**Background**

We build machines that print and inspect optical discs on both faces. Between the two steps, an upright disc must be taken by its rim, turned over and given back at the same place. We need an air-driven pick-and-turn unit for this: a parallel gripper on a rotary table. Later machines will put heavier heads on the same table.

**Goals**

- Hold a disc of 120 mm diameter and 1.2 mm thickness by its rim only, without marking it. Payload up to 50 g.
- Opened, the gripper clears the rim by at least 4 mm.
- Half turn of 180°, at up to 450°/s, with a cushioned stop. Each end can be set at least 4° further out.
- Table torque 1.8 N m at 0.5 MPa and 2.2 N m at 0.6 MPa. The table carries 137 N downward and 147 N sideways.
- Jaw force 18 N a jaw at 0.5 MPa and 22 N at 0.6 MPa, at 50 mm/s.
- Signals for both ends of the turn, for open and for holding.
- The stop button must not drop the disc while air is on.
- Two million turns before seals or lines are changed.
- Cost below 450 euros a unit, bought parts included, at 300 units a year.

**Constraints**

- The machine plate has two M8 bolts 76 mm apart and a centring ring of 17 mm, 2 mm high. The plate is open inside the ring, with free room below down to a hose clamp 250 mm under it.
- The machine supplies air, valves, 24 V DC and four inputs. Tubes are 4 mm, sensor leads 2.6 mm.
- Height up to 250 mm. The base fits in 180 x 90 mm without its lines, and everything that turns fits in a 170 mm circle. Mass up to 1.8 kg.
- Indoors, 10 to 40 °C; the air carries a trace of oil.
- We have CNC mills, lathes and a fitting bench. Suppliers nearby do castings, forgings, extrusion, sheet work, moulding in plastic and rubber, gear cutting, grinding, heat treatment and coating.

## Design

**What a rim-held disc asks for**

The payload weighs only 0.5 N, so lifting is easy. The difficulty is reach: the pads must span 120 mm and sit well above the jaws. The table's torque and loads come from the later heads. I therefore make the table a unit of its own, with the gripper on a removable adapter.

**Turning the disc on its own diameter**

If the gripper reached out sideways, the disc would swing beside the axis. Even with its near edge only 60 mm out from the axis, it would sweep a circle of 360 mm, against 170 allowed. I stand the fingers upright instead, so the table's axis runs through the disc's diameter. The disc turns over in place, and the fully open fingers sweep 152 mm.

**Two racks round a hollow pinion**

A vane drive would fit: a 40 mm chamber 24 mm high round a 16 mm hub gives 2.0 N m at 0.5 MPa. But its vane has corners to seal, and its stop needs an arm. A single rack needs a 25.5 mm bore and puts 254 N sideways on the pinion throughout the turn.

Two racks in 18 mm bores push as a couple. Each gives 254 mm² x 0.5 MPa = 127 N. On an 8 mm pitch radius that makes 2.04 N m. Low-friction lip seals should drag about 12 N in all, or 0.1 N m. A half turn takes π x 8 = 25.1 mm of stroke.

The pinion has 16 teeth of module 1 and a 9 mm bore. Its roots lie at 13.5 mm, which leaves a 2.25 mm wall. It is 42CrMo4 with hardened teeth; the racks are 303 stainless. The flange for the upper bearing has a 29 mm shoulder, which would stop a hob, so it is a separate piece, pressed on and driven by two flats.

The bearings are a 6905 above and a 6801 below, 31 mm apart between centres. A side load of 147 N at the table face puts 147 x 49/31 = 232 N on the upper one and 85 N on the lower. Their static ratings are about 4.5 kN and 1 kN. At a stop both racks push the pinion the same way, with up to 305 N together, which can add 305 x 20/31 = 197 N on the lower one. The 137 N downward goes through the 6905 into the body.

**Stopping the half turn**

The turning parts have an inertia of roughly 0.0006 kg m², which is 0.02 J at 450°/s. The air matters more: 2.2 N m over the absorber's 6 mm stroke, or 0.75 rad, adds 1.65 J. One bought M10 x 1 absorber of 3.9 J for each rack copes with that. It screws through the port cover and sets the end of the turn, 7.2° for each turn of its thread.

**Air to both ends from one cover**

Each port must feed the near end of one bore and the far end of the other. Outside pipes would be in the way, so two 3 mm galleries run along the body. In the end cover, two milled channels cross the air over, closed by a thin plate and a one-piece rubber seal. All the table's air connections then sit on the port cover.

**Hoses down the middle**

The gripper needs two tubes and two leads. A rotary union with slip rings would take a large share of 450 euros. A loop round the outside would swing through the working room. The lines go through an open channel in the adapter and down the 9 mm axis, whose mouths are rounded. Laid straight at mid-turn, they wind 95° each way at most. Over about 300 mm to the clamp, that is 320° a metre.

**Jaws that stay centred**

One piston for both jaws would need a 15.9 mm bore and would send half its force through the gear at every grip. I use two 12 mm pistons on 6 mm through rods, one for each jaw: 85 mm² x 0.5 MPa = 42 N, about 33 N after seal friction. Two round racks on a 22-tooth idler keep the jaws equal.

The same rods and racks guide the jaws in plain bushes. Ball rails would run more freely, but cost more. The price is friction, because the disc's centre is 90 mm above the piston rods and the bushes are about 42 mm apart. With a friction coefficient of 0.15, 33/(1 + 2 x 0.15 x 90/42) leaves 20 N at the disc. This sets the bore: 10 mm pistons would give 18 N at the rods, but only 11 N at the disc. The larger ones take a body 48 mm wide and 32 mm high.

**Fingers round a 120 mm disc**

Straight fingers would need a gripper about 100 mm long. Fingers cranked outward by 24 mm allow a 51 mm body. The crank's inner corner is cut back by 10 mm; left square, it would lie 56 mm from the disc's centre, inside the rim. Now it clears the rim by 3 mm.

The fingers are 6061. The upright is 8 x 7 mm and weakest at the lower pad's countersunk hole, where 41 N a jaw, the most that could arrive with no friction in the bushes, gives about 56 MPa. Four acetal pads with V grooves hold the rim.

**Making 300 a year**

- Both bodies are sawn from 6063 extrusions. The table's galleries would otherwise be holes 31 diameters deep, and a die spread over 300 units costs a few euros each. Bores are finished after the cross-holes and hard anodised for the seals.
- Covers, jaws and fingers are milled from 6061. Casting tools would not pay back.
- Table, adapter, retainers and rod covers are turned, so their seats run true. Gears are hobbed.
- The flat seals are cut from nitrile sheet, which stands the oil and needs no mould.
- Bearings, absorbers, lip seals, bushes, sensors, fittings and magnets are bought.

**Putting it together, and getting back in**

The racks go in from the port end with one seal fitted; the other seal follows from the far end, so none crosses the opening to the pinion. A jig holds both racks while the pinion slides into mesh. Then come the bearing retainer, table, covers, absorbers and fittings. The gripper is built on the bench and screwed to the adapter. The lines are drawn through last and the plug is wired after them, so a sensor can be changed without removing the gripper. Each pad comes off with one screw.

**Check against the brief**

- Rim grip and payload: the grooves fit the 120 mm disc, and 50 g is well within the grip: 0.5 N against about 20 N a jaw. Freedom from marks is to be tested.
- Clearance: met, 5.3 mm at the pads against 4 mm.
- Turn and setting: met, 180° with 5° more at each end against 4°. Speed and cushioning are to be tested.
- Torque: to be tested. 2.04 and 2.44 N m before friction leave a thin margin over 1.8 and 2.2. More than 0.24 N m of friction would call for larger bores.
- Table loads: met for 147 N at the table's face with 137 N along its axis. Even at a stop, both bearings stay below a third of their static ratings.
- Jaw force: not shown yet. Less seal friction, the 12 mm pistons leave (42 - 9)/1.64 = 20 N and (51 - 10)/1.64 = 25 N at the disc, against 18 and 22 N. The force at the disc hangs on a guessed bush friction: above a coefficient of about 0.19 it needs larger pistons, and with none it would reach 41 N; it is to be tested, as are jaw speed, marks on the rim and bowing of the disc. The disc's buckling load must first be worked out; if it is below 41 N, the jaw adjusters must limit the squeeze.
- Signals: four sensors are there for them; their switching points are to be tested.
- Stop button: met if the machine uses a detented valve for the gripper and a pressure-centred one for the table. There is no holding spring or brake, so if the air itself fails, grip and table go slack. The brief asks for a hold only while air is on; the buyer has yet to confirm both valves.
- Two million turns: to be tested. The lines last only if they hang straight to the clamp, and the racks' teeth are not hardened. Their tooth pressure at 153 N a rack is still to be calculated; if it is too high, they need a hardenable steel.
- Cost: not costed. Extrusions, sheet-cut seals, plain bushes and the hollow axis serve it, but the parts list has yet to be priced against the 450 euros.
- Plate, supply and line sizes: met, with a recess 17 x 2.5 mm for the 2 mm ring, 8.6 mm holes 76 mm apart, four sensors, 4 mm tubes and 2.6 mm leads.
- Size: met. Height 219 of 250 mm, base 151 x 71 in 180 x 90 mm, turning circle 152 of 170 mm.
- Mass: met by estimate, 1.58 of 1.8 kg.
- Surroundings: nitrile, acetal and polyurethane stand 10 to 40 °C and the trace of oil; the data of sensors and absorbers are to be checked.

design.py (build123d, millimetres) builds the pieces and their assembly, and ends with product, the parts list, where each made piece names the folder of its shop programs. Its other words: bodies: what moves as one, the first standing still; joins: how the copies of a body hold; joints: a tree, each at 0 in the pose drawn; stops: copies that meet at the end of a range; couples: gears, screws, belts and cables; followers: pushed along until they touch; cables: drawn only; order: each copy with the way it comes from, and how far; show: about six seconds of the product at work; stands: false if it is held, hung or bolted down; mounted: what a wall, door or bench holds; part_of: the larger machine; in_place: wound, tied or threaded where it sits; yearly: how many are made in a year; spec: the ratings, loads, sizes and flows of such a product; turn: leaves its place by turning; drives: what moves each axis; tools: tool points with their payload. Part 1 of 3:

FILE: design.py
"""Pick-and-turn unit: a wide parallel air gripper with disc fingers on a rack-and-pinion rotary table."""
import math
from collections import namedtuple

from build123d import *


Thread = namedtuple("Thread", "d pitch depth through", defaults=[False])
Gear = namedtuple("Gear", "module teeth backlash")
SIDES = (-1, 1)
PX, NX, PY, NY, PZ, NZ = (1, 0, 0), (-1, 0, 0), (0, 1, 0), (0, -1, 0), (0, 0, 1), (0, 0, -1)
LEAD, SMALL_EDGE = 0.3, 0.2  # lead-ins of holes, spigots and shaft ends
DRILL_POINT = 118
LIFT = 12

# ---- Rotary body: x along it, z up from its base
BODY_L, BODY_W, BODY_H = 94, 65, 37
FOOT_CHAMFER, TOP_CHAMFER = 1, 0.5
FLUTE_W, FLUTE_DEPTH, FLUTE_SLOPE = 24, 0.3, 0.6  # a shallow flute runs along the middle of the top
BORE_D, BORE_Y, BORE_Z = 18, 15, 16  # distance between the bores
GALLERY_D, GALLERY_Y, PORT_Z = 3, 24, 30.5  # air galleries along the body
GROOVE_Z = (10, 22)
GROOVE_D, GROOVE_IN, GROOVE_NECK, GROOVE_FLARE = 4.3, 2.9, 3.2, 0.6  # groove for a 4 mm round switch
MOUNT_X, MOUNT_D, MOUNT_CBORE = 38, 8.6, (14, 8.5)
MOUNT_TAP = Thread(10, 1.5, 15)  # from below
TOP_Y, TOP_TAP = 17, Thread(6, 1, 7.5)
BODY_PIN_R, BODY_PIN_ANGLE, BODY_PIN_DEPTH = 36, 45, 4  # 4 H9 pin slot behind the table
BASE_RECESS = (17, 2.5)  # 17 H9 centring recess
MAIN_BEARING, LOW_BEARING = (25, 42, 9), (12, 21, 5)  # ball bearings 6905 and 6801
MAIN_BEARING_Z, LOW_BEARING_Z = 31.5, BASE_RECESS[1]
BEARING_GRIP, BEARING_PLAY, SEAT_LEAD = 0.01, 0.01, 0.6  # the main bearing slides into its H7 seat, so the pinion goes into mesh without a press
CLAMP_GAP, LOW_FLOAT = 0.2, 0.4  # retainer and table bear on the main bearing's rings alone; the pinion floats in the lower one
MAIN_SEAT_D, LOW_SEAT_D = MAIN_BEARING[1] + BEARING_PLAY, LOW_BEARING[1] - BEARING_GRIP
MAIN_RELIEF_D, MAIN_RELIEF_Z, GEAR_ROOM_D, LOW_SEAT_TOP = 38, 27.5, 21.4, 8
RETAINER_SCREW_R, RETAINER_TAP = 25.5, Thread(4, 0.7, 7.5)
COVER_TAP = Thread(5, 0.8, 11.5)
TOP_SCREW, LOW_SCREW = (10.5, 32.5), (24.5, 4.5)  # the heads stay inside both mounting faces
END_RING, GALLERY_RING, END_RING_DEPTH = (18, 1.5), (3, 1.5), 1.2  # O-rings at the end cover
COVER_SCREWS = [(s * y, z) for y, z in (TOP_SCREW, LOW_SCREW) for s in SIDES]
BORES = [(s * BORE_Y, BORE_Z) for s in SIDES]
GALLERIES = [(s * GALLERY_Y, PORT_Z) for s in SIDES]
MOUNTS = [(s * MOUNT_X, 0) for s in SIDES]
FLUTE_Z = BODY_H - FLUTE_DEPTH
TOP_HOLES = [(s * MOUNT_X, t * TOP_Y) for s in SIDES for t in SIDES]

# ---- Covers: x = 0 is the face that lies on the body
COVER_T = 11.5
COVER_HOLE_D, SCREW_SLOT_W, SCREW_SLOT_DEPTH = 5.3, 9, 5.5
COVER_GROOVE_W, COVER_GROOVE_DEPTH = 4.8, 5.1
ABSORBER_Y, ABSORBER_TAP = 13.75, Thread(10, 1, COVER_T, True)
PORT_Y, SIDE_PORT_IN, PORT_TAP, PORT_DUCT_D = 23, 6, Thread(5, 0.8, 4.5), 2.5  # M5 air ports
KEYHOLE_D, KEYHOLE_W, KEYHOLE_DEPTH = 22, 9, 1.2  # joins each port to its near bore
GASKET_T, GASKET_BAND = 1.5, 2
PLATE_T, PLATE_END_D, PLATE_PLAY, PLATE_HOLE_D = 1.52, 22.6, 0.2, 3  # passage plate
SEAL_T, SEAL_SQUEEZED = 2, 1.58
POCKET_DEPTH = PLATE_T + SEAL_SQUEEZED
CHANNEL_W, CHANNEL_DEPTH, CHANNEL_KNEE, CHANNEL_END, CHANNEL_RISE = 4, 2, 18.5, 11.5, 6
# Each channel takes the air of one gallery to the far bore
CHANNELS = [[(s * GALLERY_Y, PORT_Z), (s * CHANNEL_KNEE, BORE_Z + CHANNEL_RISE),
             *[(CHANNEL_KNEE, BORE_Z - CHANNEL_RISE)] * (s > 0), (-s * CHANNEL_END, BORE_Z - s * CHANNEL_RISE)] for s in SIDES]
# The passage seal is narrow bands: one round each channel, and a rim that backs the plate behind the bores' O-rings
SEAL_BAND, SEAL_PLAY = 2, 0.2
SEAL_RIM_D = 2 * (CHANNEL_RISE + SEAL_BAND) + CHANNEL_W
# A rib on the pocket's floor locates the seal, and holds its two inner bands against the air
RIB_W, RIB_H, RIB_END = 2 * (CHANNEL_RISE - SEAL_BAND - SEAL_PLAY) - CHANNEL_W, 1.2, CHANNEL_KNEE - CHANNEL_RISE
DIMPLE_D, DIMPLE_AT = 2, (5.5, -29.5)

# ---- Rack pistons: z along them from their middle, teeth toward +x
TABLE_GEAR = Gear(1, 16, 0.08)
TURN, OVERTURN = 180, 5  # the absorbers set up to 190 degrees; backed out further, they let a rack land on the passage plate at 200
PITCH_R = TABLE_GEAR.module * TABLE_GEAR.teeth / 2
RACK_STROKE, RACK_OVER = (math.radians(angle) * PITCH_R for angle in (TURN, OVERTURN))
RACK_D, RACK_HALF, RACK_FLAT_HALF, RACK_GAPS = 17.6, 33, 21.5, 13  # teeth and flat reach beyond the longest stroke
SETTING_FLAT_X, SETTING_FLAT_L = 6, 2  # on the striking end, parallel to the teeth: the timing jig holds the rack by it
RACK_PITCH_LINE = BORE_Y - PITCH_R
RACK_TIPS = RACK_PITCH_LINE + 0.8 * TABLE_GEAR.module
WEAR_AT, WEAR_W, WEAR_ROOT_D, WEAR_PLAY = 22.5, 2.5, 15.6, 0.1  # the wear rings stop short of the gear room's window
RACK_SEAL, RACK_SEAL_AT, RACK_SEAL_W = (15, 18, 2), 26, 2.6  # a U-cup at each end, its lips toward that end's air
RACK_SEAL_ROOT_D = RACK_SEAL[0]
SPIGOT_D, SPIGOT_AT = 6, RACK_SEAL_AT + RACK_SEAL_W
RACK_MAGNET = (6.1, 13, 2)
KEEPER_D, KEEPER_L, KEEPER_HOLE_D, KEEPER_POCKET_D, KEEPER_RECESS = 17.4, RACK_HALF - SPIGOT_AT, 6.1, 13.5, 1.2

HOLLOW_D, HOLLOW_EDGE = 9, 0.8  # the hollow axis is reamed smooth, and both its mouths are rounded for the tubes and leads
PILOT_Z = 38.5
FLANGE_Z = (25, PILOT_Z - CLAMP_GAP)
PINION_Z = (2.7, FLANGE_Z[1] - CLAMP_GAP)
LOW_JOURNAL_D, MAIN_JOURNAL_D = LOW_BEARING[0] - BEARING_GRIP, MAIN_BEARING[0] + BEARING_GRIP
LOW_JOURNAL_TOP = LOW_BEARING_Z + LOW_BEARING[2] + LOW_FLOAT
TEETH_Z, TOOTH_LEAD, NECK_D = (8.5, 21.5), 2, 13.4  # the teeth's lower ends are coned to find the racks; nothing beside them stands above their roots
SHOULDER_D, SHOULDER_Z, FLANGE_HUB_D = 29, 28, 20
FLANGE_BORE_D, FLANGE_GRIP, PRESS_LEAD = 12, 0.03, 0.5  # 12 H7/s6
NECK_FLATS, NECK_FLATS_Z, FLANGE_SLOT_W = 12.2, FLANGE_Z[0] - 0.5, 12.25  # two flats in a slot clock and drive the flange
TABLE_SCREW_R, TABLE_SCREWS = 9, 6
FLANGE_TAP = Thread(4, 0.7, 7)
PINION_PIN, PINION_PIN_ANGLE, PRESS = (2.5, 8), 90, 0.02

# ---- Bearing retainer and table
RETAINER_D, RETAINER_H, RETAINER_BORE_D, RETAINER_CBORE = 61, 6.3, 38, (8, 2.4)
RETAINER_Z = BODY_H + CLAMP_GAP
TABLE_D, TABLE_T, TABLE_Z, TABLE_CHAMFER = 60, 10, 54, 0.6  # 60 h9
TABLE_RECESS, TABLE_WELL = (28, 4), (26, 9.5)  # 28 H9 centring recess
HUB_D, HUB_Z, PILOT_D = 36, 41.5, 24.98
TABLE_HOLE_R, TABLE_HOLES, TABLE_TAP = 21.5, 8, Thread(6, 1, TABLE_T, True)
TABLE_SCREW_HOLE_D = 4.3
PIN_SLOT_R, PIN_SLOT_ANGLE, PIN_SLOT_L, PIN_SLOT_W, PIN_SLOT_DEPTH = 20.5, 67.5, 6, 4.02, 4.5  # 4 H9
TICK_SECTOR, TICK_D, TICK_DEPTH = 45, 1.2, 0.12
TICKS = {6: [0], 4: [10, 15, 20, 25, 30, 35], 3: [2, 4, 6, 8, 37, 39, 41, 43]}  # by their length, the angles of one sector's ticks

# ---- Adapter: z = 0 on the table's face
ADAPTER_D, ADAPTER_T = 60, 11
LOW_SPIGOT, TOP_SPIGOT = (27.96, 2.5), (17.96, 1.2)
DUCT_W, DUCT_H = 16, 6.5
ADAPTER_HOLE_D, ADAPTER_CBORE = 6.6, (11, 6.5)
ADAPTER_TAP = Thread(4, 0.7, ADAPTER_T, True)
TABLE_PIN, GRIP_PIN = (4, 8), (3, 8)

# ---- Gripper body: z = 0 on its base
GRIP_L, GRIP_W, GRIP_H, GRIP_CHAMFER = 51, 48, 32, 0.6
RIDGE_Y, VALLEY_Y, VALLEY_DEPTH, BANK_Y = 6.3, 8, 2.4, 14.5
SLOT_Z, SLOT_DEPTH, SLOT_W, SLOT_MOUTH, SLOT_LIP, SLOT_FLARE = (17, 25), 5, 6.2, 5, 1, 0.4  # groove for a 6 mm flat switch
CYLINDER_D, CYLINDER_Y, CYLINDER_Z = 12, 11, 22
GUIDE_Y, GUIDE_Z, GUIDE_HOLE_D = 9, 10, 6.4
BUSH, BUSH_GRIP = (6, 8, 8), 0.04  # a wrapped bush is sold oversize for its H7 seat
GLAND_SEAT_D, GLAND_SEAT_DEPTH, GLAND_L = 13, 12, 9.5
PORT_RELIEF = (12.4, 16)  # the piston's seal passes the air holes without touching
SNAP_T, SNAP_GROOVE_W, GLAND_GROOVE_D = 1, 1.1, 13.6  # grooves to DIN 472
GRIP_MOUNT_X, GRIP_MOUNT_D = 19, 4.5
GRIP_DIMPLE_D, GRIP_DIMPLE_AT = 1.6, (-23, 19, GRIP_H)
GRIP_RECESS, GRIP_PIN_Y, GRIP_PIN_DEPTH, GRIP_PIN_SLOT_L = (18, 1.5), 17, 3.5, 4  # 18 H9 and 3 H9
GRIP_BASE_X, GRIP_BASE_TAP = 18, Thread(4, 0.7, 8)
GRIP_SIDE_X, GRIP_SIDE_TAP = 13, Thread(4, 0.7, 5)
GRIP_PORT_X, GRIP_PORT_Z = 11.5, 9
CAP_SEAT_D, CAP_Z, CAP_GROOVE_D = 17, (3.5, 6.3), 17.8
IDLER_ROOM_D, IDLER_ROOM_Z = 16, 13
AXLE, AXLE_DEPTH = (4, 14), 4.5
# Air ways: each port rises into the front bore; from there one gallery leads to the other end of the rear bore
AIRWAY_D, BALL_D, BALL_GRIP, BALL_SUNK, BALL_LEAD = 2.3, 2.5, 0.03, 0.1, 0.2
RISER_D, RISER_Y, RISER_DEPTH, OPEN_GALLERY, SHUT_GALLERY = 2, -14, 20, (-4.4, 27.7), (4.5, 15.7)
OPEN_CROSS_Z, SHUT_CROSS_Z, SLANT_X, SLANT, SLANT_DEPTH = 26.1, 17, 12.5, 35, 18
SLOT_FLOOR = GRIP_W / 2 - SLOT_DEPTH
SLANT_OUT = (0, -math.cos(math.radians(SLANT)), math.sin(math.radians(SLANT)))
SLANT_MOUTH = (SLANT_X, -(RIDGE_Y + VALLEY_Y) / 2, GRIP_H - VALLEY_DEPTH / 2)
Airway = namedtuple("Airway", "mouth out depth d", defaults=[AIRWAY_D])
AIRWAYS = [
    *[Airway((s * GRIP_PORT_X, RISER_Y, 0), NZ, RISER_DEPTH, RISER_D) for s in SIDES],
    *[Airway((s * GRIP_L / 2, *at), (s, 0, 0), GRIP_L / 2 + 0.5) for at in (OPEN_GALLERY, SHUT_GALLERY) for s in SIDES],
    Airway((-GRIP_PORT_X, -SLOT_FLOOR, OPEN_CROSS_Z), NY, SLOT_FLOOR + OPEN_GALLERY[0] + 0.5),
    Airway((GRIP_PORT_X, -SLOT_FLOOR, SHUT_CROSS_Z), NY, SLOT_FLOOR + SHUT_GALLERY[0] + 0.5),
    Airway((-GRIP_PORT_X, SLOT_FLOOR, SHUT_CROSS_Z), PY, SLOT_FLOOR - SHUT_GALLERY[0] + 0.5),
    Airway(SLANT_MOUTH, SLANT_OUT, SLANT_DEPTH),
]

# ---- Jaws: x = 0 is the inner face, z as on the gripper body
JAW_T, JAW_W, JAW_Z, JAW_STEP, JAW_STEP_H = 10, 36, (1, 46), 3, 15
JAW_SHUT, JAW_STROKE, JAW_POSE = 28, 10, 2
STUD_HOLE_D, NUT_POCKET, ROD_HOLE_D = 4.2, (12, 4.5), 6.6
ROD_WASHER = (4.3, 9, 0.8)
WASHER_SEAT = (9.2, ROD_WASHER[2])  # a hardened washer, sunk flush, spreads each rod's shoulder over 49 mm2 of the jaw
NUT_SEAT_X, NUT_NECK_W = JAW_T - NUT_POCKET[1], 8
FINGER_SCREW_Y, FINGER_SCREW_DOWN = 10, 7
JAW_TAP = Thread(4, 0.7, JAW_T - JAW_STEP, True)
ADJUSTER_Z, ADJUSTER_L, ADJUSTER_TAP = 16, 14, Thread(4, 0.7, NUT_SEAT_X, True)  # widens the shut gap by up to 3.5 a jaw
JAW_STUDS = [(-CYLINDER_Y, CYLINDER_Z), (GUIDE_Y, GUIDE_Z)]
JAW_PASSES = [(-y, z) for y, z in JAW_STUDS]

# ---- Rods, pistons and idler: z along the rod, from the middle between the bumpers or of the teeth
ROD_D, ROD_TAIL, ROD_SHOULDER, SHOULDER_EDGE = 5.97, -35, JAW_SHUT + JAW_STROKE / 2, 0.1
TAIL_SLOT, TAIL_SLOT_DEPTH = (4.6, 1.2), 1.5  # a screwdriver holds the rod while its lock nut is run on
STUD_L, STUD = 12, Thread(4, 0.7, 8)
# A piston is two like halves, pressed against a collar of its rod; between them they leave the 8.5 x 1.8 groove of its packing
PISTON_Z, PISTON_D, PISTON_TAIL_D, PISTON_BORE_D, PISTON_LAND = (-7, 4), 11.8, 10, 6, 2
PISTON_SEAT_D, COLLAR_D, COLLAR_L, PISTON_SEAL_W = 6.03, 8.5, 1.8, 1.4
COLLAR_Z = [sum(PISTON_Z) / 2 + s * COLLAR_L / 2 for s in SIDES]
PISTON_L = PISTON_Z[1] - COLLAR_Z[1]
GRIP_MAGNET = (6.1, 10, 3)
BUMPER = (5.6, 9, 1.5)
# A rod cover, from the cylinder outward: a mouth for the packing, its groove, a web, and the bush in which the rod runs
GLAND_D, GLAND_BORE_D, GLAND_MOUTH = 12.96, 6.4, (7, 1.2)
ROD_SEAL, ROD_SEAL_GROOVE_W = (6, 9, 2), 2.5
ROD_SEAL_Z = (GLAND_MOUTH[1], GLAND_MOUTH[1] + ROD_SEAL_GROOVE_W)
ROD_BUSH = (6, 7, 5)
GLAND_RING, GLAND_RING_AT, GLAND_RING_W, GLAND_ROOT_D = (11, 1), 6, 1.5, 11.4
LIP_SPRING = 0.18  # how far a packing's free lip stands into the face that it seals
JAW_GEAR, GUIDE_GAPS = Gear(0.6, 22, 0.08), 11
IDLER_R = JAW_GEAR.module * JAW_GEAR.teeth / 2
IDLER_SPRING, IDLER_SPRING_H = (4.3, 9, 0.15), 1  # pressed to 0.7, it gives about 5 N
IDLER_W, IDLER_BORE_D, CAP_D, CAP_HOLE_D = 6, 4.03, 16.96, 4.03

# ---- Fingers: x = 0 lies on the jaw, z = 0 on its step
FOOT_T, CRANK_W, UPRIGHT_W = 7.5, 20, 8
CRANK_Z, CRANK_T, CRANK_SLOPE, CRANK_R, CRANK_END = 39.5, 7, 10, 8, 20.5
UPRIGHT_X, UPRIGHT_T, FINGER_H, FINGER_CHAMFER, SEAT_DEPTH = 24, 7, 123, 3.5, 1
LIP_T, LIP_REACH = 2.5, 4  # a lip on one side of the foot locates it on the jaw
FOOT_HOLE_D, FOOT_CBORE = 4.5, (8, 4.2)
PAD_HOLE_D, PAD_SINK_D = 2.7, 5.6  # countersunk, which leaves the slim upright its strength
PAD_L, PAD_SHORT, PAD_H, PAD_T = 18.5, 9.5, 16, 6
VEE_DEPTH, VEE_ANGLE = 1.5, 120  # the four grooves take the rim of a 120 mm disc
PAD_SCREW_Z, PAD_TAP = 7, Thread(2.5, 0.45, 7.5)
SEAT_X = UPRIGHT_X + SEAT_DEPTH
PAD_SCREWS_Z = (CRANK_Z + PAD_SCREW_Z, FINGER_H - PAD_SCREW_Z)

# ---- Bought units
ABSORBER_L, ABSORBER_CAP, ABSORBER_STROKE, PLUNGER_D, PLUNGER_L = 42, (8.6, 4.5), 6, 3, 12
SEAL_WASHER_T, PORT_GASKET, STUD_IN = 1.2, (PORT_TAP.d, 7.8, 0.5), 3.2
STEM_D, SLEEVE_D, ARM_D, BARREL_D, RELEASE_D, BARREL_L = 6, 9.6, 8, 9.4, 8.4, 17
TABLE_THROTTLE, GRIP_THROTTLE = (3.5, 11, 25.5), (2.5, 9, 22.5)  # collar, sleeve, length over the knob
THROTTLE_HEX = (8, 3)  # outside the sleeve and wider than lock nut and knob, so a spanner or a deep socket takes it
Swivel = namedtuple("Swivel", "throttle port out arm way")  # how the fitting of each speed controller is turned
TABLE_SWIVELS = [Swivel(TABLE_THROTTLE, (-BODY_L / 2 - COVER_T, s * PORT_Y, PORT_Z), NX, arm, way)
                 for s, arm, way in ((-1, (0, 9, 8), (-0.55, 0.4, -0.7)), (1, (0, -9, 7), (-0.1, -0.7, -0.7)))]
GRIP_SWIVELS = {s: Swivel(GRIP_THROTTLE, (s * GRIP_PORT_X, -GRIP_W / 2, GRIP_PORT_Z), NY, (-s * 4.4, 0, 10.3), way) for s, way in ((-1, (0.3, -0.93, -0.31)), (1, (0, -1, -0.2)))}
TUBE_D, LEAD_D, TIE_W, TIE_T, BOOT_D = 4, 2.6, 2.4, 0.8, 6
GRIP_SWITCH_L, TABLE_SWITCH_L, SWITCH_SCREW_IN = 29, 22, 3
GRIP_SWITCH_X, TABLE_SWITCH_X = (24, -9), (23, 47)  # the tips, lower and upper


# ======== Features
def polar(radius, count, start=0):
    return [(radius * math.cos(a), radius * math.sin(a)) for k in range(count) for a in [math.radians(start + k * 360 / count)]]


def core(thread):
    """The tapping drill, and how deep it goes."""
    return round(thread.d - thread.pitch + 0.001, 1), thread.depth + 2 * thread.pitch


def half_section(profile):
    with BuildSketch(Plane.XZ) as sketch:
        Polygon(*profile, align=None)
    return sketch.sketch


def hole(spots, out, *steps, tip=False, lead=LEAD):
    """Stepped holes (diameter, depth) in the face that looks toward out; tip leaves the drill's point."""
    first, last = steps[0][0] / 2, steps[-1]
    profile, top = [(0, 0), (first + lead, 0)] if lead else [(0, 0)], lead
    for d, depth in steps:
        profile += [(d / 2, -top), (d / 2, -depth)]
        top = depth
    profile.append((0, -last[1] - tip * last[0] / 2 / math.tan(math.radians(DRILL_POINT / 2))))
    with BuildPart(mode=Mode.PRIVATE) as cutter:
        revolve(half_section(profile), Axis.Z)
    with Locations(*[Plane(spot, z_dir=out) for spot in spots]):
        add(cutter.part, mode=Mode.SUBTRACT)


def tapped(spots, out, thread):
    if thread.through:
        hole(spots, out, (thread.d, thread.depth))
    else:
        hole(spots, out, (thread.d, thread.depth), core(thread), tip=True)


def reamed(spots, out, d, depth):
    hole(spots, out, (d, depth), (round(d - 0.2, 1), depth + 0.6), tip=True)


def dimple(spot, d):
    with Locations(spot):
        Cone(0, d / 2, d / 2, align=(Align.CENTER, Align.CENTER, Align.MAX), mode=Mode.SUBTRACT)


def round_mouth(part, z):
    fillet([edge for edge in part.edges().filter_by(GeomType.CIRCLE).filter_by_position(Axis.Z, z - 0.01, z + 0.01) if math.isclose(edge.radius, HOLLOW_D / 2)], HOLLOW_EDGE)


def sleeve_profile(bore, outside, length, edge=0):
    r, big = bore / 2, outside / 2
    if not edge:
        return [(r, 0), (big, 0), (big, length), (r, length)]
    return [(r + edge, 0), (big - edge, 0), (big, edge), (big, length - edge), (big - edge, length), (r + edge, length), (r, length - edge), (r, edge)]


def turned(profile):
    with BuildPart() as part:
        revolve(half_section(profile), Axis.Z)
    return part.part


def bar(a, b, width):
    """A slot from a to b."""
    with BuildSketch() as sketch:
        SlotCenterPoint(((a[0] + b[0]) / 2, (a[1] + b[1]) / 2), b, width)
    return sketch.sketch


def pin_slot(radius, angle):
    with BuildSketch() as sketch:
        with PolarLocations(radius, 1, angle):
            SlotOverall(PIN_SLOT_L, PIN_SLOT_W)
    return sketch.sketch


def gear_section(gear):
    """Involute teeth of 20 degrees; the first lies on +x."""
    pitch = gear.module * gear.teeth / 2
    base, tip, root = pitch * math.cos(math.radians(20)), pitch + gear.module, pitch - 1.25 * gear.module
    involute = lambda r: math.tan(a := math.acos(min(base / r, 1))) - a
    half = lambda r: (math.pi * gear.module / 2 - gear.backlash) / (2 * pitch) + involute(pitch) - involute(r)
    point = lambda r, a: (r * math.cos(a), r * math.sin(a))
    radii = [base + (tip - base) * (k / 5) ** 1.5 for k in range(6)]
    step = 2 * math.pi / gear.teeth
    with BuildSketch() as sketch:
        with BuildLine():
            for a in (k * step for k in range(gear.teeth)):
                for s in SIDES:
                    Line(point(root, a + s * half(base)), point(base, a + s * half(base)))
                    Spline(*[point(r, a + s * half(r)) for r in radii])
                ThreePointArc(point(tip, a - half(tip)), point(tip, a), point(tip, a + half(tip)))
                ThreePointArc(point(root, a + half(base)), point(root, a + step / 2), point(root, a + step - half(base)))
        make_face()
    return sketch.sketch


def rack_gaps(module, pitch_line, count):
    """Tooth gaps along z, open toward +x."""
    half = lambda rise: math.pi * module / 4 + rise * math.tan(math.radians(20))
    deep, high = -1.25 * module, 1.2 * module
    with BuildSketch(Plane.XZ) as sketch:
        with GridLocations(0, math.pi * module, 1, count):
            Polygon((pitch_line + deep, -half(deep)), (pitch_line + high, -half(high)), (pitch_line + high, half(high)), (pitch_line + deep, half(deep)), align=None)
    return sketch.sketch


# ======== Rotary table
def block_section():
    y = BODY_W / 2
    side = [(y - FOOT_CHAMFER, 0), (y, FOOT_CHAMFER), (y, BODY_H - TOP_CHAMFER), (y - TOP_CHAMFER, BODY_H)]
    with BuildSketch() as sketch:
        Polygon(*side, *[(-u, v) for u, v in side[::-1]], align=None)
    return sketch.sketch


def body_section(bore_d):
    """The extrusion, with its flute, switch grooves, air galleries and bores."""
    neck, flare, flute = GROOVE_NECK / 2, GROOVE_FLARE, FLUTE_W / 2
    with BuildSketch() as sketch:
        add(block_section())
        Polygon((-flute, BODY_H), (FLUTE_SLOPE - flute, FLUTE_Z), (flute - FLUTE_SLOPE, FLUTE_Z), (flute, BODY_H), align=None, mode=Mode.SUBTRACT)
        with Locations(*[Location((s * (BODY_W / 2 - GROOVE_IN), z), 90 - 90 * s) for s in SIDES for z in GROOVE_Z]):
            Circle(GROOVE_D / 2, mode=Mode.SUBTRACT)
            Polygon((0, -neck), (GROOVE_IN - flare, -neck), (GROOVE_IN, -neck - flare), (GROOVE_IN, neck + flare), (GROOVE_IN - flare, neck), (0, neck), align=None, mode=Mode.SUBTRACT)
        with Locations(*BORES):
            Circle(bore_d / 2, mode=Mode.SUBTRACT)
        with Locations(*GALLERIES):
            Circle(GALLERY_D / 2, mode=Mode.SUBTRACT)
    return sketch.sketch


RETAINER_SCREWS = polar(RETAINER_SCREW_R, 4, 45)


def make_rotary_body():
    end = BODY_L / 2
    with BuildPart() as part:
        extrude(Plane.YZ * body_section(BORE_D), end, both=True)
        hole([(0, 0, BODY_H)], PZ, (MAIN_SEAT_D, BODY_H - MAIN_BEARING_Z), (MAIN_RELIEF_D, BODY_H - MAIN_RELIEF_Z),
             (GEAR_ROOM_D, BODY_H - LOW_SEAT_TOP), (LOW_SEAT_D, BODY_H - LOW_BEARING_Z), lead=SEAT_LEAD)
        hole([(0, 0, 0)], NZ, BASE_RECESS)
        hole([(*p, BODY_H) for p in MOUNTS], PZ, MOUNT_CBORE, (MOUNT_D, BODY_H), lead=FLUTE_DEPTH + LEAD)
        hole([(*p, 0) for p in MOUNTS], NZ, (MOUNT_TAP.d, MOUNT_TAP.depth))
        tapped([(*p, BODY_H) for p in TOP_HOLES], PZ, TOP_TAP)
        tapped([(*p, BODY_H) for p in RETAINER_SCREWS], PZ, RETAINER_TAP)
        extrude(Plane.XY.offset(BODY_H) * pin_slot(BODY_PIN_R, BODY_PIN_ANGLE), -BODY_PIN_DEPTH, mode=Mode.SUBTRACT)
        for s in SIDES:
            tapped([(s * end, *p) for p in COVER_SCREWS], (s, 0, 0), COVER_TAP)
        hole([(-end, *p) for p in BORES], NX, (BORE_D, 2), lead=0.5)
        for spots, (bore, cord) in ((BORES, END_RING), (GALLERIES, GALLERY_RING)):
            hole([(end, *p) for p in spots], PX, (bore + 2 * cord, END_RING_DEPTH), lead=0)
        hole([(end - END_RING_DEPTH, *p) for p in BORES], PX, (BORE_D, 2))
    return part.part


def cover_section():
    with BuildSketch() as sketch:
        add(block_section())
        for s in SIDES:
            for z in GROOVE_Z:
                add(bar((s * (BODY_W / 2 - COVER_GROOVE_DEPTH + COVER_GROOVE_W / 2), z), (s * BODY_W, z), COVER_GROOVE_W), mode=Mode.SUBTRACT)
        with Locations(*COVER_SCREWS):
            Circle(COVER_HOLE_D / 2, mode=Mode.SUBTRACT)
    return sketch.sketch


def screw_slots():
    """Seats of the screw heads, open to the top and the bottom."""
    with BuildSketch() as sketch:
        for y, z in COVER_SCREWS:
            add(bar((y, z), (y, z + math.copysign(SCREW_SLOT_W, z - BORE_Z)), SCREW_SLOT_W))
    return sketch.sketch


def keyhole(side, inset=0):
    with BuildSketch() as sketch:
        with Locations((side * BORE_Y, BORE_Z)):
            Circle(KEYHOLE_D / 2 - inset)
        add(bar((side * BORE_Y, BORE_Z), (side * GALLERY_Y, PORT_Z), KEYHOLE_W - 2 * inset))
    return sketch.sketch


def plate_outline(inset=0):
    with BuildSketch() as sketch:
        add(bar(*BORES, PLATE_END_D - 2 * inset))
        for bore, gallery in zip(BORES, GALLERIES):
            add(bar(bore, gallery, KEYHOLE_W - 2 * inset))
    return sketch.sketch


def channels(margin=0):
    with BuildSketch() as sketch:
        for way in CHANNELS:
            for a, b in zip(way, way[1:]):
                add(bar(a, b, CHANNEL_W + 2 * margin))
    return sketch.sketch


def seal_rib():
    return bar(BORES[0], (RIB_END, BORE_Z), RIB_W)


def make_port_cover():
    side_x = SIDE_PORT_IN - COVER_T
    with BuildPart() as part:
        extrude(Plane.YZ * cover_section(), -COVER_T)
        extrude(Plane.YZ.offset(-COVER_T) * screw_slots(), SCREW_SLOT_DEPTH, mode=Mode.SUBTRACT)
        tapped([(-COVER_T, s * ABSORBER_Y, BORE_Z) for s in SIDES], NX, ABSORBER_TAP)
        for s in SIDES:
            extrude(Plane.YZ * keyhole(s), -KEYHOLE_DEPTH, mode=Mode.SUBTRACT)
            end_port, side_port = (-COVER_T, s * PORT_Y, PORT_Z), (side_x, s * BODY_W / 2, PORT_Z)
            tapped([end_port], NX, PORT_TAP)
            tapped([side_port], (0, s, 0), PORT_TAP)
            hole([end_port], NX, (PORT_DUCT_D, COVER_T), lead=0)
            hole([side_port], (0, s, 0), (PORT_DUCT_D, BODY_W / 2 - PORT_Y), tip=True, lead=0)
    return part.part


def make_end_cover():
    with BuildPart() as part:
        extrude(Plane.YZ * cover_section(), COVER_T)
        extrude(Plane.YZ.offset(COVER_T) * screw_slots(), -SCREW_SLOT_DEPTH, mode=Mode.SUBTRACT)
        extrude(Plane.YZ * plate_outline(), POCKET_DEPTH, mode=Mode.SUBTRACT)
        extrude(Plane.YZ.offset(POCKET_DEPTH) * seal_rib(), -RIB_H)
        extrude(Plane.YZ * channels(), POCKET_DEPTH + CHANNEL_DEPTH, mode=Mode.SUBTRACT)
        dimple((*DIMPLE_AT, BODY_H), DIMPLE_D)
    return part.part


def make_cover_gasket():
    with BuildPart() as part:
        with BuildSketch():
            add(keyhole(1))
            add(keyhole(1, GASKET_BAND), mode=Mode.SUBTRACT)
        extrude(amount=GASKET_T)
    return part.part


def make_passage_plate():
    with BuildPart() as part:
        with BuildSketch():
            add(plate_outline(PLATE_PLAY))
            with Locations(*[way[end] for way in CHANNELS for end in (0, -1)]):
                Circle(PLATE_HOLE_D / 2, mode=Mode.SUBTRACT)
        extrude(amount=PLATE_T)
    return part.part


def make_passage_seal():
    with BuildPart() as part:
        with BuildSketch():
            add(bar(*BORES, SEAL_RIM_D))
            with Locations(BORES[0]):
                Circle(SEAL_RIM_D / 2 - SEAL_BAND, mode=Mode.SUBTRACT)
                Rectangle(2 * BORE_Y, 2 * CHANNEL_RISE, align=(Align.MIN, Align.CENTER), mode=Mode.SUBTRACT)
            add(channels(SEAL_BAND))
            add(channels(), mode=Mode.SUBTRACT)
        extrude(amount=SEAL_T)
    return part.part


def make_rack_piston():
    r = RACK_D / 2
    groove = lambda root_d, a, b: [(r, a), (root_d / 2, a), (root_d / 2, b), (r, b)]
    profile = [(0, -RACK_HALF), (r - 0.5, -RACK_HALF), (r, 0.5 - RACK_HALF),
               *groove(RACK_SEAL_ROOT_D, -SPIGOT_AT, -RACK_SEAL_AT), *groove(WEAR_ROOT_D, -WEAR_AT - WEAR_W, -WEAR_AT),
               *groove(WEAR_ROOT_D, WEAR_AT, WEAR_AT + WEAR_W), *groove(RACK_SEAL_ROOT_D, RACK_SEAL_AT, SPIGOT_AT - LEAD)[:3],
               (RACK_SEAL_ROOT_D / 2 - LEAD, SPIGOT_AT), (SPIGOT_D / 2, SPIGOT_AT), (SPIGOT_D / 2, RACK_HALF - LEAD), (SPIGOT_D / 2 - LEAD, RACK_HALF), (0, RACK_HALF)]
    with BuildPart() as part:
        revolve(half_section(profile), Axis.Z)
        with Locations((RACK_TIPS, 0, 0)):
            Box(r, RACK_D, 2 * RACK_FLAT_HALF, align=(Align.MIN, Align.CENTER, Align.CENTER), mode=Mode.SUBTRACT)
        with Locations((SETTING_FLAT_X, 0, -RACK_HALF)):
            Box(r, RACK_D, SETTING_FLAT_L, align=(Align.MIN, Align.CENTER, Align.MIN), mode=Mode.SUBTRACT)
        extrude(rack_gaps(TABLE_GEAR.module, RACK_PITCH_LINE, RACK_GAPS), r, both=True, mode=Mode.SUBTRACT)
    return part.part


def make_seal_retainer():
    r = KEEPER_D / 2
    with BuildPart() as part:
        revolve(half_section([(0, 0), (r, 0), (r, KEEPER_L - 0.5), (r - 0.5, KEEPER_L), (0, KEEPER_L)]), Axis.Z)
        hole([(0, 0, 0)], NZ, (KEEPER_POCKET_D, RACK_MAGNET[2]), (KEEPER_HOLE_D, KEEPER_L), lead=0)
        hole([(0, 0, KEEPER_L)], PZ, (KEEPER_POCKET_D, KEEPER_RECESS), lead=0)
    return part.part


TABLE_SCREWS_AT = polar(TABLE_SCREW_R, TABLE_SCREWS)
PINION_PIN_AT = polar(TABLE_SCREW_R, 1, PINION_PIN_ANGLE)[0]


def pinion_profile(stock=0):
    """The outside, from the lower end up; stock stands on both seats until they are ground."""
    low, seat = LOW_JOURNAL_D / 2 + stock, (FLANGE_BORE_D + FLANGE_GRIP) / 2 + stock
    (z0, z1), neck, tip = PINION_Z, NECK_D / 2, PITCH_R + TABLE_GEAR.module
    return [(low - LEAD, z0), (low, z0 + LEAD), (low, LOW_JOURNAL_TOP), (neck, LOW_JOURNAL_TOP), (neck, TEETH_Z[0]), (tip, TEETH_Z[0] + TOOTH_LEAD), (tip, TEETH_Z[1]),
            (neck, TEETH_Z[1]), (neck, SHOULDER_Z), (seat, SHOULDER_Z), (seat, z1 - PRESS_LEAD), (seat - PRESS_LEAD, z1)]


def make_pinion():
    z0, z1 = PINION_Z
    with BuildPart() as part:
        revolve(half_section([(0, z0), *pinion_profile(), (0, z1)]), Axis.Z)
        hole([(0, 0, z1)], PZ, (HOLLOW_D, z1 - z0))
        round_mouth(part, z0)
        with BuildSketch(Plane.XY.offset(TEETH_Z[0])):
            Circle(SHOULDER_D / 2)
            add(gear_section(TABLE_GEAR), mode=Mode.SUBTRACT)
        extrude(amount=TEETH_Z[1] - TEETH_Z[0], mode=Mode.SUBTRACT)
        with BuildSketch(Plane.XY.offset(NECK_FLATS_Z)):
            Circle(SHOULDER_D / 2)
            Rectangle(NECK_FLATS, SHOULDER_D, mode=Mode.SUBTRACT)
        extrude(amount=SHOULDER_Z - NECK_FLATS_Z, mode=Mode.SUBTRACT)
    return part.part


def flange_profile(stock=0):
    """The outside, from the hub up; stock stands on the bearing's seat until it is ground."""
    (z0, z1), hub, shoulder, main = FLANGE_Z, FLANGE_HUB_D / 2, SHOULDER_D / 2, MAIN_JOURNAL_D / 2 + stock
    return [(hub - LEAD, z0), (hub, z0 + LEAD), (hub, SHOULDER_Z), (shoulder, SHOULDER_Z), (shoulder, MAIN_BEARING_Z), (main, MAIN_BEARING_Z), (main, z1 - LEAD), (main - LEAD, z1)]


def make_pinion_flange():
    z0, z1 = FLANGE_Z
    with BuildPart() as part:
        revolve(half_section([(0, z0), *flange_profile(), (0, z1)]), Axis.Z)
        hole([(0, 0, z1)], PZ, (FLANGE_BORE_D, z1 - z0), lead=SMALL_EDGE)
        hole([(0, 0, z0)], NZ, (FLANGE_BORE_D, 1), lead=PRESS_LEAD)
        with Locations((0, 0, z0)):
            Box(FLANGE_SLOT_W, SHOULDER_D, SHOULDER_Z - z0, align=(Align.CENTER, Align.CENTER, Align.MIN), mode=Mode.SUBTRACT)
        tapped([(*p, z1) for p in TABLE_SCREWS_AT], PZ, FLANGE_TAP)
        reamed([(*PINION_PIN_AT, z1)], PZ, PINION_PIN[0] - PRESS, PINION_PIN[1] / 2)
    return part.part


def tick_radius(d):
    return d / 2 + TICK_D / 2 - TICK_DEPTH


RETAINER_RECESS = (MAIN_BEARING[1] + 0.04, MAIN_BEARING_Z + MAIN_BEARING[2] - RETAINER_Z)


def make_bearing_retainer():
    with BuildPart() as part:
        revolve(half_section(sleeve_profile(RETAINER_BORE_D, RETAINER_D, RETAINER_H, LEAD)), Axis.Z)
        hole([(0, 0, 0)], NZ, RETAINER_RECESS)
        hole([(*p, RETAINER_H) for p in RETAINER_SCREWS], PZ, RETAINER_CBORE, (FOOT_HOLE_D, RETAINER_H), lead=0)
        with BuildSketch():  # index lines
            with PolarLocations(tick_radius(RETAINER_D), 4):
                Circle(TICK_D / 2)
        extrude(amount=RETAINER_H, mode=Mode.SUBTRACT)
    return part.part


def table_profile():
    """The outside, from the pilot up."""
    r, under, pilot, ring = TABLE_D / 2, TABLE_Z - TABLE_T, PILOT_D / 2, MAIN_BEARING_Z + MAIN_BEARING[2]
    return [(pilot - LEAD, PILOT_Z), (pilot, PILOT_Z + LEAD), (pilot, ring), (SHOULDER_D / 2, ring), (SHOULDER_D / 2, HUB_Z), (HUB_D / 2, HUB_Z),
            (HUB_D / 2, under), (r, under), (r, TABLE_Z - TABLE_CHAMFER), (r - TABLE_CHAMFER, TABLE_Z)]


TABLE_HOLES_AT = polar(TABLE_HOLE_R, TABLE_HOLES)
TABLE_PIN_AT = polar(PIN_SLOT_R, 1, PIN_SLOT_ANGLE)[0]


def make_table():
    under, floor = PILOT_Z, TABLE_Z - TABLE_WELL[1]
    with BuildPart() as part:
        revolve(half_section([(0, under), *table_profile(), (0, TABLE_Z)]), Axis.Z)
        hole([(0, 0, TABLE_Z)], PZ, TABLE_RECESS, TABLE_WELL, lead=0.5)
        hole([(0, 0, under)], NZ, (HOLLOW_D, floor - under))
        round_mouth(part, floor)
        hole([(*p, floor) for p in TABLE_SCREWS_AT], PZ, (TABLE_SCREW_HOLE_D, floor - under), lead=0)
        hole([(*PINION_PIN_AT, under)], NZ, (PINION_PIN[0] + PRESS, floor - under))
        tapped([(*p, TABLE_Z) for p in TABLE_HOLES_AT], PZ, TABLE_TAP)
        extrude(Plane.XY.offset(TABLE_Z) * pin_slot(PIN_SLOT_R, PIN_SLOT_ANGLE), -PIN_SLOT_DEPTH, mode=Mode.SUBTRACT)
        for length, angles in TICKS.items():  # the angle scale
            with BuildSketch(Plane.XY.offset(TABLE_Z - TABLE_T)):
                for angle in angles:
                    with PolarLocations(tick_radius(TABLE_D), 360 // TICK_SECTOR, angle):
                        Circle(TICK_D / 2)
            extrude(amount=length, mode=Mode.SUBTRACT)
    return part.part


# ======== Adapter
def adapter_profile():
    r, (low, down), (top, up) = ADAPTER_D / 2, LOW_SPIGOT, TOP_SPIGOT
    return [(low / 2 - LEAD, -down), (low / 2, LEAD - down), (low / 2, 0), (r - LEAD, 0), (r, LEAD), (r, ADAPTER_T - LEAD), (r - LEAD, ADAPTER_T),
            (top / 2, ADAPTER_T), (top / 2, ADAPTER_T + up - LEAD), (top / 2 - LEAD, ADAPTER_T + up)]


ADAPTER_SCREWS = polar(TABLE_HOLE_R, 4, 45)
GRIP_MOUNTS = [(s * GRIP_MOUNT_X, 0) for s in SIDES]


def tube_duct():
    return bar((0, 0), (0, -ADAPTER_D / 2 - DUCT_W / 2), DUCT_W)


def make_adapter():
    with BuildPart() as part:
        revolve(half_section([(0, -LOW_SPIGOT[1]), *adapter_profile(), (0, ADAPTER_T + TOP_SPIGOT[1])]), Axis.Z)
        extrude(Plane.XY.offset(DUCT_H) * tube_duct(), -DUCT_H - LOW_SPIGOT[1], mode=Mode.SUBTRACT)
        hole([(*p, ADAPTER_T) for p in ADAPTER_SCREWS], PZ, ADAPTER_CBORE, (ADAPTER_HOLE_D, ADAPTER_T))
        tapped([(*p, ADAPTER_T) for p in GRIP_MOUNTS], PZ, ADAPTER_TAP)
        reamed([(*TABLE_PIN_AT, 0)], NZ, TABLE_PIN[0] - PRESS, TABLE_PIN[1] / 2)
        reamed([(0, GRIP_PIN_Y, ADAPTER_T)], PZ, GRIP_PIN[0] - PRESS, GRIP_PIN[1] - GRIP_PIN_DEPTH + 0.5)
    return part.part


# ======== Gripper
def gripper_section():
    y, c = GRIP_W / 2, GRIP_CHAMFER
    side = [(y - c, 0), (y, c), (y, GRIP_H - c), (y - c, GRIP_H), (BANK_Y, GRIP_H), (VALLEY_Y, GRIP_H - VALLEY_DEPTH), (RIDGE_Y, GRIP_H)]
    wide, mouth, lip = SLOT_W / 2, SLOT_MOUTH / 2, SLOT_DEPTH - SLOT_LIP
    flank = [(0, wide - 0.5), (0.5, wide), (lip - wide + mouth, wide), (lip, mouth), (SLOT_DEPTH - SLOT_FLARE, mouth), (SLOT_DEPTH, mouth + SLOT_FLARE)]
    with BuildSketch() as sketch:
        Polygon(*side, *[(-u, v) for u, v in side[::-1]], align=None)
        with Locations(*[Location((s * SLOT_FLOOR, z), 90 - 90 * s) for s in SIDES for z in SLOT_Z]):
            Polygon(*[(u, -v) for u, v in flank], *flank[::-1], align=None, mode=Mode.SUBTRACT)
    return sketch.sketch


CYLINDERS = [(s * CYLINDER_Y, CYLINDER_Z) for s in SIDES]
GUIDES = [(s * GUIDE_Y, GUIDE_Z) for s in SIDES]
GRIP_BASE_HOLES = [(s * GRIP_BASE_X, t * GRIP_PIN_Y, 0) for s in SIDES for t in SIDES]
GRIP_PORTS = [(s * GRIP_PORT_X, -GRIP_W / 2, GRIP_PORT_Z) for s in SIDES]
GRIP_SIDE_HOLES = [(s * GRIP_SIDE_X, GRIP_W / 2, GRIP_PORT_Z) for s in SIDES]
GLAND_OUT = GRIP_L / 2 - GLAND_SEAT_DEPTH + GLAND_L


def grip_pin_slot():
    with BuildSketch() as sketch:
        with Locations((0, -GRIP_PIN_Y)):
            SlotOverall(GRIP_PIN_SLOT_L, GRIP_PIN[0] + PRESS, rotation=90)
    return sketch.sketch


def make_gripper_body():
    end = GRIP_L / 2
    with BuildPart() as part:
        extrude(Plane.YZ * gripper_section(), end, both=True)
        for s in SIDES:
            hole([(s * end, *p) for p in CYLINDERS], (s, 0, 0), (GLAND_SEAT_D, GLAND_SEAT_DEPTH), PORT_RELIEF, tip=True)
            hole([(s * end, *p) for p in CYLINDERS], (s, 0, 0), (CYLINDER_D, end), lead=0)
            hole([(s * (GLAND_OUT + SNAP_GROOVE_W), *p) for p in CYLINDERS], (s, 0, 0), (GLAND_GROOVE_D, SNAP_GROOVE_W), lead=0)
            hole([(s * end, *p) for p in GUIDES], (s, 0, 0), BUSH[1:], (GUIDE_HOLE_D, end))
        hole([(0, 0, 0)], NZ, GRIP_RECESS, (CAP_SEAT_D, CAP_Z[1]), (IDLER_ROOM_D, IDLER_ROOM_Z))
        hole([(0, 0, CAP_Z[0])], PZ, (CAP_GROOVE_D, SNAP_GROOVE_W), lead=0)
        reamed([(0, 0, IDLER_ROOM_Z)], NZ, AXLE[0] - PRESS, AXLE_DEPTH)
        hole([(*p, 0) for p in GRIP_MOUNTS], NZ, (GRIP_MOUNT_D, GRIP_H))
        tapped(GRIP_BASE_HOLES, NZ, GRIP_BASE_TAP)
        reamed([(0, GRIP_PIN_Y, 0)], NZ, GRIP_PIN[0] + PRESS, GRIP_PIN_DEPTH)
        extrude(grip_pin_slot(), GRIP_PIN_DEPTH, mode=Mode.SUBTRACT)
        tapped(GRIP_SIDE_HOLES, PY, GRIP_SIDE_TAP)
        tapped(GRIP_PORTS, NY, PORT_TAP)
        hole(GRIP_PORTS, NY, (AIRWAY_D, GRIP_W / 2 + RISER_Y), tip=True, lead=0)
        dimple(GRIP_DIMPLE_AT, GRIP_DIMPLE_D)
        for airway in AIRWAYS:
            hole([airway.mouth], airway.out, (BALL_D - BALL_GRIP, BALL_D), (airway.d, airway.depth), tip=True, lead=BALL_LEAD)
    return part.part


FINGER_SCREWS = [(s * FINGER_SCREW_Y, JAW_Z[1] - FINGER_SCREW_DOWN) for s in SIDES]


def jaw_outline():
    with BuildSketch() as sketch:
        with Locations((0, sum(JAW_Z) / 2)):
            Rectangle(JAW_W, JAW_Z[1] - JAW_Z[0])
        chamfer(sketch.vertices(), LEAD)
    return sketch.sketch


def nut_pockets():
    """Room for a socket on the two rod nuts and the adjuster's lock nut, milled as one."""
    with BuildSketch() as sketch:
        with Locations(*JAW_STUDS, (0, ADJUSTER_Z)):
            Circle(NUT_POCKET[0] / 2)
        add(bar(*JAW_STUDS, NUT_NECK_W))
    return sketch.sketch


def make_jaw():
    with BuildPart() as part:
        extrude(Plane.YZ * jaw_outline(), JAW_T)
        with Locations((JAW_T, 0, JAW_Z[1])):
            Box(JAW_STEP, JAW_W, JAW_STEP_H, align=(Align.MAX, Align.CENTER, Align.MAX), mode=Mode.SUBTRACT)
        extrude(Plane.YZ.offset(NUT_SEAT_X) * nut_pockets(), NUT_POCKET[1], mode=Mode.SUBTRACT)
        hole([(0, *p) for p in JAW_STUDS], NX, WASHER_SEAT, (STUD_HOLE_D, JAW_T), lead=0)
        hole([(JAW_T, *p) for p in JAW_PASSES], PX, (ROD_HOLE_D, JAW_T))
        hole([(0, *p) for p in JAW_PASSES], NX, (ROD_HOLE_D, 1))
        tapped([(NUT_SEAT_X, 0, ADJUSTER_Z)], PX, ADJUSTER_TAP)
        tapped([(JAW_T - JAW_STEP, *p) for p in FINGER_SCREWS], PX, JAW_TAP)
    return part.part


def rod_profile(middle=()):
    r, stud, tip = ROD_D / 2, STUD.d / 2, ROD_SHOULDER + STUD_L
    return [(0, ROD_TAIL), (r - 0.5, ROD_TAIL), (r, ROD_TAIL + 0.5), *middle, (r, ROD_SHOULDER - SHOULDER_EDGE), (r - SHOULDER_EDGE, ROD_SHOULDER),
            (stud, ROD_SHOULDER), (stud, tip - 0.5), (stud - 0.5, tip), (0, tip)]


def tail_slot():
    with BuildSketch(Plane.XY.offset(ROD_TAIL)) as sketch:
        SlotOverall(*TAIL_SLOT)
    return sketch.sketch


def make_piston_rod():
    (z0, z1), (c0, c1), r, seat, collar = PISTON_Z, COLLAR_Z, ROD_D / 2, PISTON_SEAT_D / 2, COLLAR_D / 2
    with BuildPart() as part:
        revolve(half_section(rod_profile([(r, z0), (seat, z0), (seat, c0), (collar, c0), (collar, c1), (seat, c1), (seat, z1), (r, z1)])), Axis.Z)
        extrude(tail_slot(), TAIL_SLOT_DEPTH, mode=Mode.SUBTRACT)
    return part.part


def make_guide_rack():
    with BuildPart() as part:
        revolve(half_section(rod_profile()), Axis.Z)
        extrude(tail_slot(), TAIL_SLOT_DEPTH, mode=Mode.SUBTRACT)
        extrude(rack_gaps(JAW_GEAR.module, GUIDE_Y - IDLER_R, GUIDE_GAPS), ROD_D, both=True, mode=Mode.SUBTRACT)
    return part.part


def make_gripper_piston():
    """One half; z = 0 lies on the rod's collar."""
    r, tail = PISTON_D / 2, PISTON_TAIL_D / 2
    with BuildPart() as part:
        revolve(half_section([(0, 0), (r - SMALL_EDGE, 0), (r, SMALL_EDGE), (r, PISTON_LAND), (tail, PISTON_LAND), (tail, PISTON_L), (0, PISTON_L)]), Axis.Z)
        hole([(0, 0, 0)], NZ, (PISTON_BORE_D, PISTON_L), lead=SHOULDER_EDGE)
        hole([(0, 0, PISTON_L)], PZ, (PISTON_BORE_D, 1), lead=SHOULDER_EDGE)
    return part.part

def make_rod_cover():
    with BuildPart() as part:
        revolve(half_section(sleeve_profile(GLAND_BORE_D, GLAND_D, GLAND_L, SMALL_EDGE)), Axis.Z)
        hole([(0, 0, 0)], NZ, GLAND_MOUTH, (ROD_SEAL[1], ROD_SEAL_Z[1]), lead=SMALL_EDGE)
        hole([(0, 0, GLAND_L)], PZ, ROD_BUSH[1:])
        with BuildSketch(Plane.XY.offset(GLAND_RING_AT)):
            Circle(GLAND_SEAT_D / 2)
            Circle(GLAND_ROOT_D / 2, mode=Mode.SUBTRACT)
        extrude(amount=GLAND_RING_W / 2, both=True, mode=Mode.SUBTRACT)
    return part.part


def make_bumper():
    return turned(sleeve_profile(*BUMPER))


def make_idler_pinion():
    with BuildPart() as part:
        extrude(gear_section(JAW_GEAR), IDLER_W)
        hole([(0, 0, IDLER_W)], PZ, (IDLER_BORE_D, IDLER_W))
    return part.part


def make_pinion_cover():
    return turned(sleeve_profile(CAP_HOLE_D, CAP_D, CAP_Z[1] - CAP_Z[0], SMALL_EDGE))


# ======== Fingers
def finger_side():
    """The finger seen from the front, without its pad seats."""
    under, outer, c = CRANK_Z - CRANK_T, UPRIGHT_X + UPRIGHT_T, FINGER_CHAMFER
    with BuildSketch() as sketch:
        Polygon((0, 0), (FOOT_T, 0), (FOOT_T, under), (outer - c, under), (outer, under + c), (outer, FINGER_H - c), (outer - c, FINGER_H),
                (UPRIGHT_X, FINGER_H), (UPRIGHT_X, CRANK_Z), (CRANK_SLOPE, CRANK_Z), (0, CRANK_Z - CRANK_SLOPE), align=None)
        fillet(sketch.vertices().sort_by_distance((FOOT_T, under, 0))[0], CRANK_R)
    return sketch.sketch


FOOT_SCREWS = [(y, JAW_STEP_H - FINGER_SCREW_DOWN) for y, _ in FINGER_SCREWS]
PAD_SEATS = [(CRANK_Z, CRANK_Z + PAD_H + 0.1), (FINGER_H - PAD_H, FINGER_H)]


def make_finger():
    corner = (Align.MIN, Align.MIN, Align.MIN)
    with BuildPart() as part:
        extrude(Plane.XZ * finger_side(), JAW_W / 2, both=True)
        for x, width in ((0, CRANK_W), (CRANK_END, UPRIGHT_W)):
            with Locations((x, width / 2, JAW_STEP_H), (x, -width / 2 - JAW_W, JAW_STEP_H)):
                Box(UPRIGHT_X + UPRIGHT_T, JAW_W, FINGER_H, align=corner, mode=Mode.SUBTRACT)
        with Locations((-LIP_REACH, -JAW_W / 2 - LIP_T, 0)):
            Box(LIP_REACH + FOOT_T, LIP_T, JAW_STEP_H, align=corner)
        for z0, z1 in PAD_SEATS:
            with Locations((UPRIGHT_X, -UPRIGHT_W / 2, z0)):
                Box(SEAT_DEPTH, UPRIGHT_W, z1 - z0, align=corner, mode=Mode.SUBTRACT)
        hole([(FOOT_T, *p) for p in FOOT_SCREWS], PX, FOOT_CBORE, (FOOT_HOLE_D, FOOT_T), lead=0)
        hole([(UPRIGHT_X + UPRIGHT_T, 0, z) for z in PAD_SCREWS_Z], PX, (PAD_HOLE_D, UPRIGHT_T), lead=(PAD_SINK_D - PAD_HOLE_D) / 2)
    return part.part


PAD_SLOPE = math.degrees(math.atan2(PAD_L - PAD_SHORT, PAD_H))


def pad_side():
    """x = 0 lies on the seat; the long edge is at z = 0."""
    with BuildSketch() as sketch:
        Polygon((0, 0), (0, PAD_H), (-PAD_SHORT, PAD_H), (-PAD_L, 0), align=None)
    return sketch.sketch


def make_pad():
    half = VEE_DEPTH * math.tan(math.radians(VEE_ANGLE / 2))
    with BuildPart() as part:
        extrude(Plane.XZ * pad_side(), PAD_T / 2, both=True)
        with BuildSketch(Plane((-PAD_L, 0, 0), x_dir=PY, z_dir=(PAD_L - PAD_SHORT, 0, PAD_H))):
            Polygon((-half, 0), (0, -VEE_DEPTH), (half, 0), (0, VEE_DEPTH), align=None)
        extrude(amount=2 * PAD_H, both=True, mode=Mode.SUBTRACT)
        tapped([(0, 0, PAD_SCREW_Z)], PX, PAD_TAP)
    return part.part


# ======== Bought parts
UP = (Align.CENTER, Align.CENTER, Align.MIN)


def hexagon(across_flats, z=0):
    with BuildSketch(Plane.XY.offset(z)) as sketch:
        RegularPolygon(across_flats / 2, 6, major_radius=False)
    return sketch.sketch


def shank(d, length):
    return [(d / 2, 0), (d / 2, 0.12 * d - length), (0.38 * d, -length), (0, -length)]


def make_cap_screw(d, length):
    head, key = {4: (7, 3), 5: (8.5, 4), 6: (10, 5)}[d]
    with BuildPart() as part:
        revolve(half_section([(0, d), (head / 2 - d / 10, d), (head / 2, 0.9 * d), (head / 2, 0), *shank(d, length)]), Axis.Z)
        extrude(hexagon(key, d), -0.55 * d, mode=Mode.SUBTRACT)
    return part.part


def make_button_screw():
    with BuildPart() as part:
        revolve(half_section([(0, 2.2), (1.55, 2.2), (2.8, 1.6), (3.8, 0.35), (3.8, 0), *shank(4, 10)]), Axis.Z)
        extrude(hexagon(2.5, 2.2), -1.3, mode=Mode.SUBTRACT)
    return part.part


def make_countersunk_screw(d, length):
    r = PAD_SINK_D / 2
    with BuildPart() as part:
        revolve(half_section([(0, 0), (r - 0.2, 0), (r - 0.2, -0.2), (d / 2, d / 2 - r), *shank(d, length)[1:]]), Axis.Z)
        extrude(hexagon(1.5), -1, mode=Mode.SUBTRACT)
    return part.part


def make_set_screw(d, length):
    with BuildPart() as part:
        revolve(half_section([(0, 0), *shank(d, length)]), Axis.Z)
        extrude(hexagon(d / 2), -0.39 * length, mode=Mode.SUBTRACT)
    return part.part


def make_nut(d, across_flats, height, collar=0):
    with BuildPart() as part:
        extrude(hexagon(across_flats), height)
        r, c = across_flats / 2, across_flats / 16
        revolve(half_section([(d / 2, 0), (r, 0), (1.16 * r, c), (1.16 * r, height - c), (r, height), (d / 2, height)]), Axis.Z, mode=Mode.INTERSECT)
        if collar:
            revolve(half_section([(d / 2, height), (r - 0.2, height), (r - 0.2, height + collar - 0.5), (r - 0.7, height + collar), (d / 2, height + collar)]), Axis.Z)
    return part.part


def make_dowel(d, length):
    return turned([(0, 0), (0.4 * d, 0), (d / 2, d / 10), (d / 2, length - d / 10), (0.4 * d, length), (0, length)])


def make_ring(bore, outside, length):
    return turned(sleeve_profile(bore, outside, length))


def make_o_ring(bore, cord):
    with BuildPart() as part:
        Torus((bore + cord) / 2, cord / 2)
    return part.part


def make_ball(d):
    with BuildPart() as part:
        Sphere(d / 2)
    return part.part


def make_split_ring(bore, outside, length, gap):
    with BuildPart() as part:
        revolve(half_section(sleeve_profile(bore, outside, length)), Axis.Z)
        Box(outside, gap, length, align=(Align.MIN, Align.CENTER, Align.MIN), mode=Mode.SUBTRACT)
    return part.part


def make_circlip(bore, outside, gap, eye_r, eye_d, lug_d=0):
    """A retaining ring as it sits in its bore, with two eyes for the pliers; an inverted ring has no lugs on its inside."""
    eye_y = gap / 2 + max(eye_d, lug_d / 2 + 0.1)
    eyes = [(math.sqrt(eye_r ** 2 - eye_y ** 2), s * eye_y) for s in SIDES]
    with BuildPart() as part:
        with BuildSketch():
            Circle(outside / 2)
            Circle(bore / 2, mode=Mode.SUBTRACT)
            Rectangle(outside, gap, align=(Align.MIN, Align.CENTER), mode=Mode.SUBTRACT)
            with Locations(*eyes):
                if lug_d:
                    Circle(lug_d / 2)
                Circle(eye_d / 2, mode=Mode.SUBTRACT)
        extrude(amount=SNAP_T)
    return part.part


def make_lip_seal(bore, outside, h):
    """A U-cup, free; its heel lies at z = 0, and its lips point to -z, toward the air."""
    inner, outer = bore / 2, outside / 2
    return turned([(inner + 0.1, 0), (inner + 0.1, -0.4 * h), (inner - LIP_SPRING, 0.2 - h), (inner + 0.3, -h), ((inner + outer) / 2, -0.45 * h),
                   (outer - 0.3, -h), (outer + LIP_SPRING, 0.2 - h), (outer - 0.1, -0.4 * h), (outer - 0.1, 0)])


def make_piston_seal():
    """A double-acting packing, free: a foot on the collar, a folded web that springs, and a bead on the bore."""
    foot, bead, w = COLLAR_D / 2 - 0.05, CYLINDER_D / 2 + LIP_SPRING, PISTON_SEAL_W / 2
    return turned([(foot, -w), (foot + 0.4, -w), (foot + 0.6, 0.2), (foot + 0.9, -w), (bead - 0.4, -w), (bead, -0.2), (bead, 0.2),
                   (bead - 0.4, w), (bead - 0.6, -0.2), (bead - 0.9, w), (foot, w)])


def make_inner_ring(bore, outside, width):
    return turned(sleeve_profile(bore, bore + 0.32 * (outside - bore), width))


def make_outer_ring(bore, outside, width):
    shield, ring = bore / 2 + 0.18 * (outside - bore), outside / 2 - 0.13 * (outside - bore)
    return turned([(shield, 0.3), (ring, 0.3), (ring, 0), (outside / 2, 0), (outside / 2, width), (ring, width), (ring, width - 0.3), (shield, width - 0.3)])
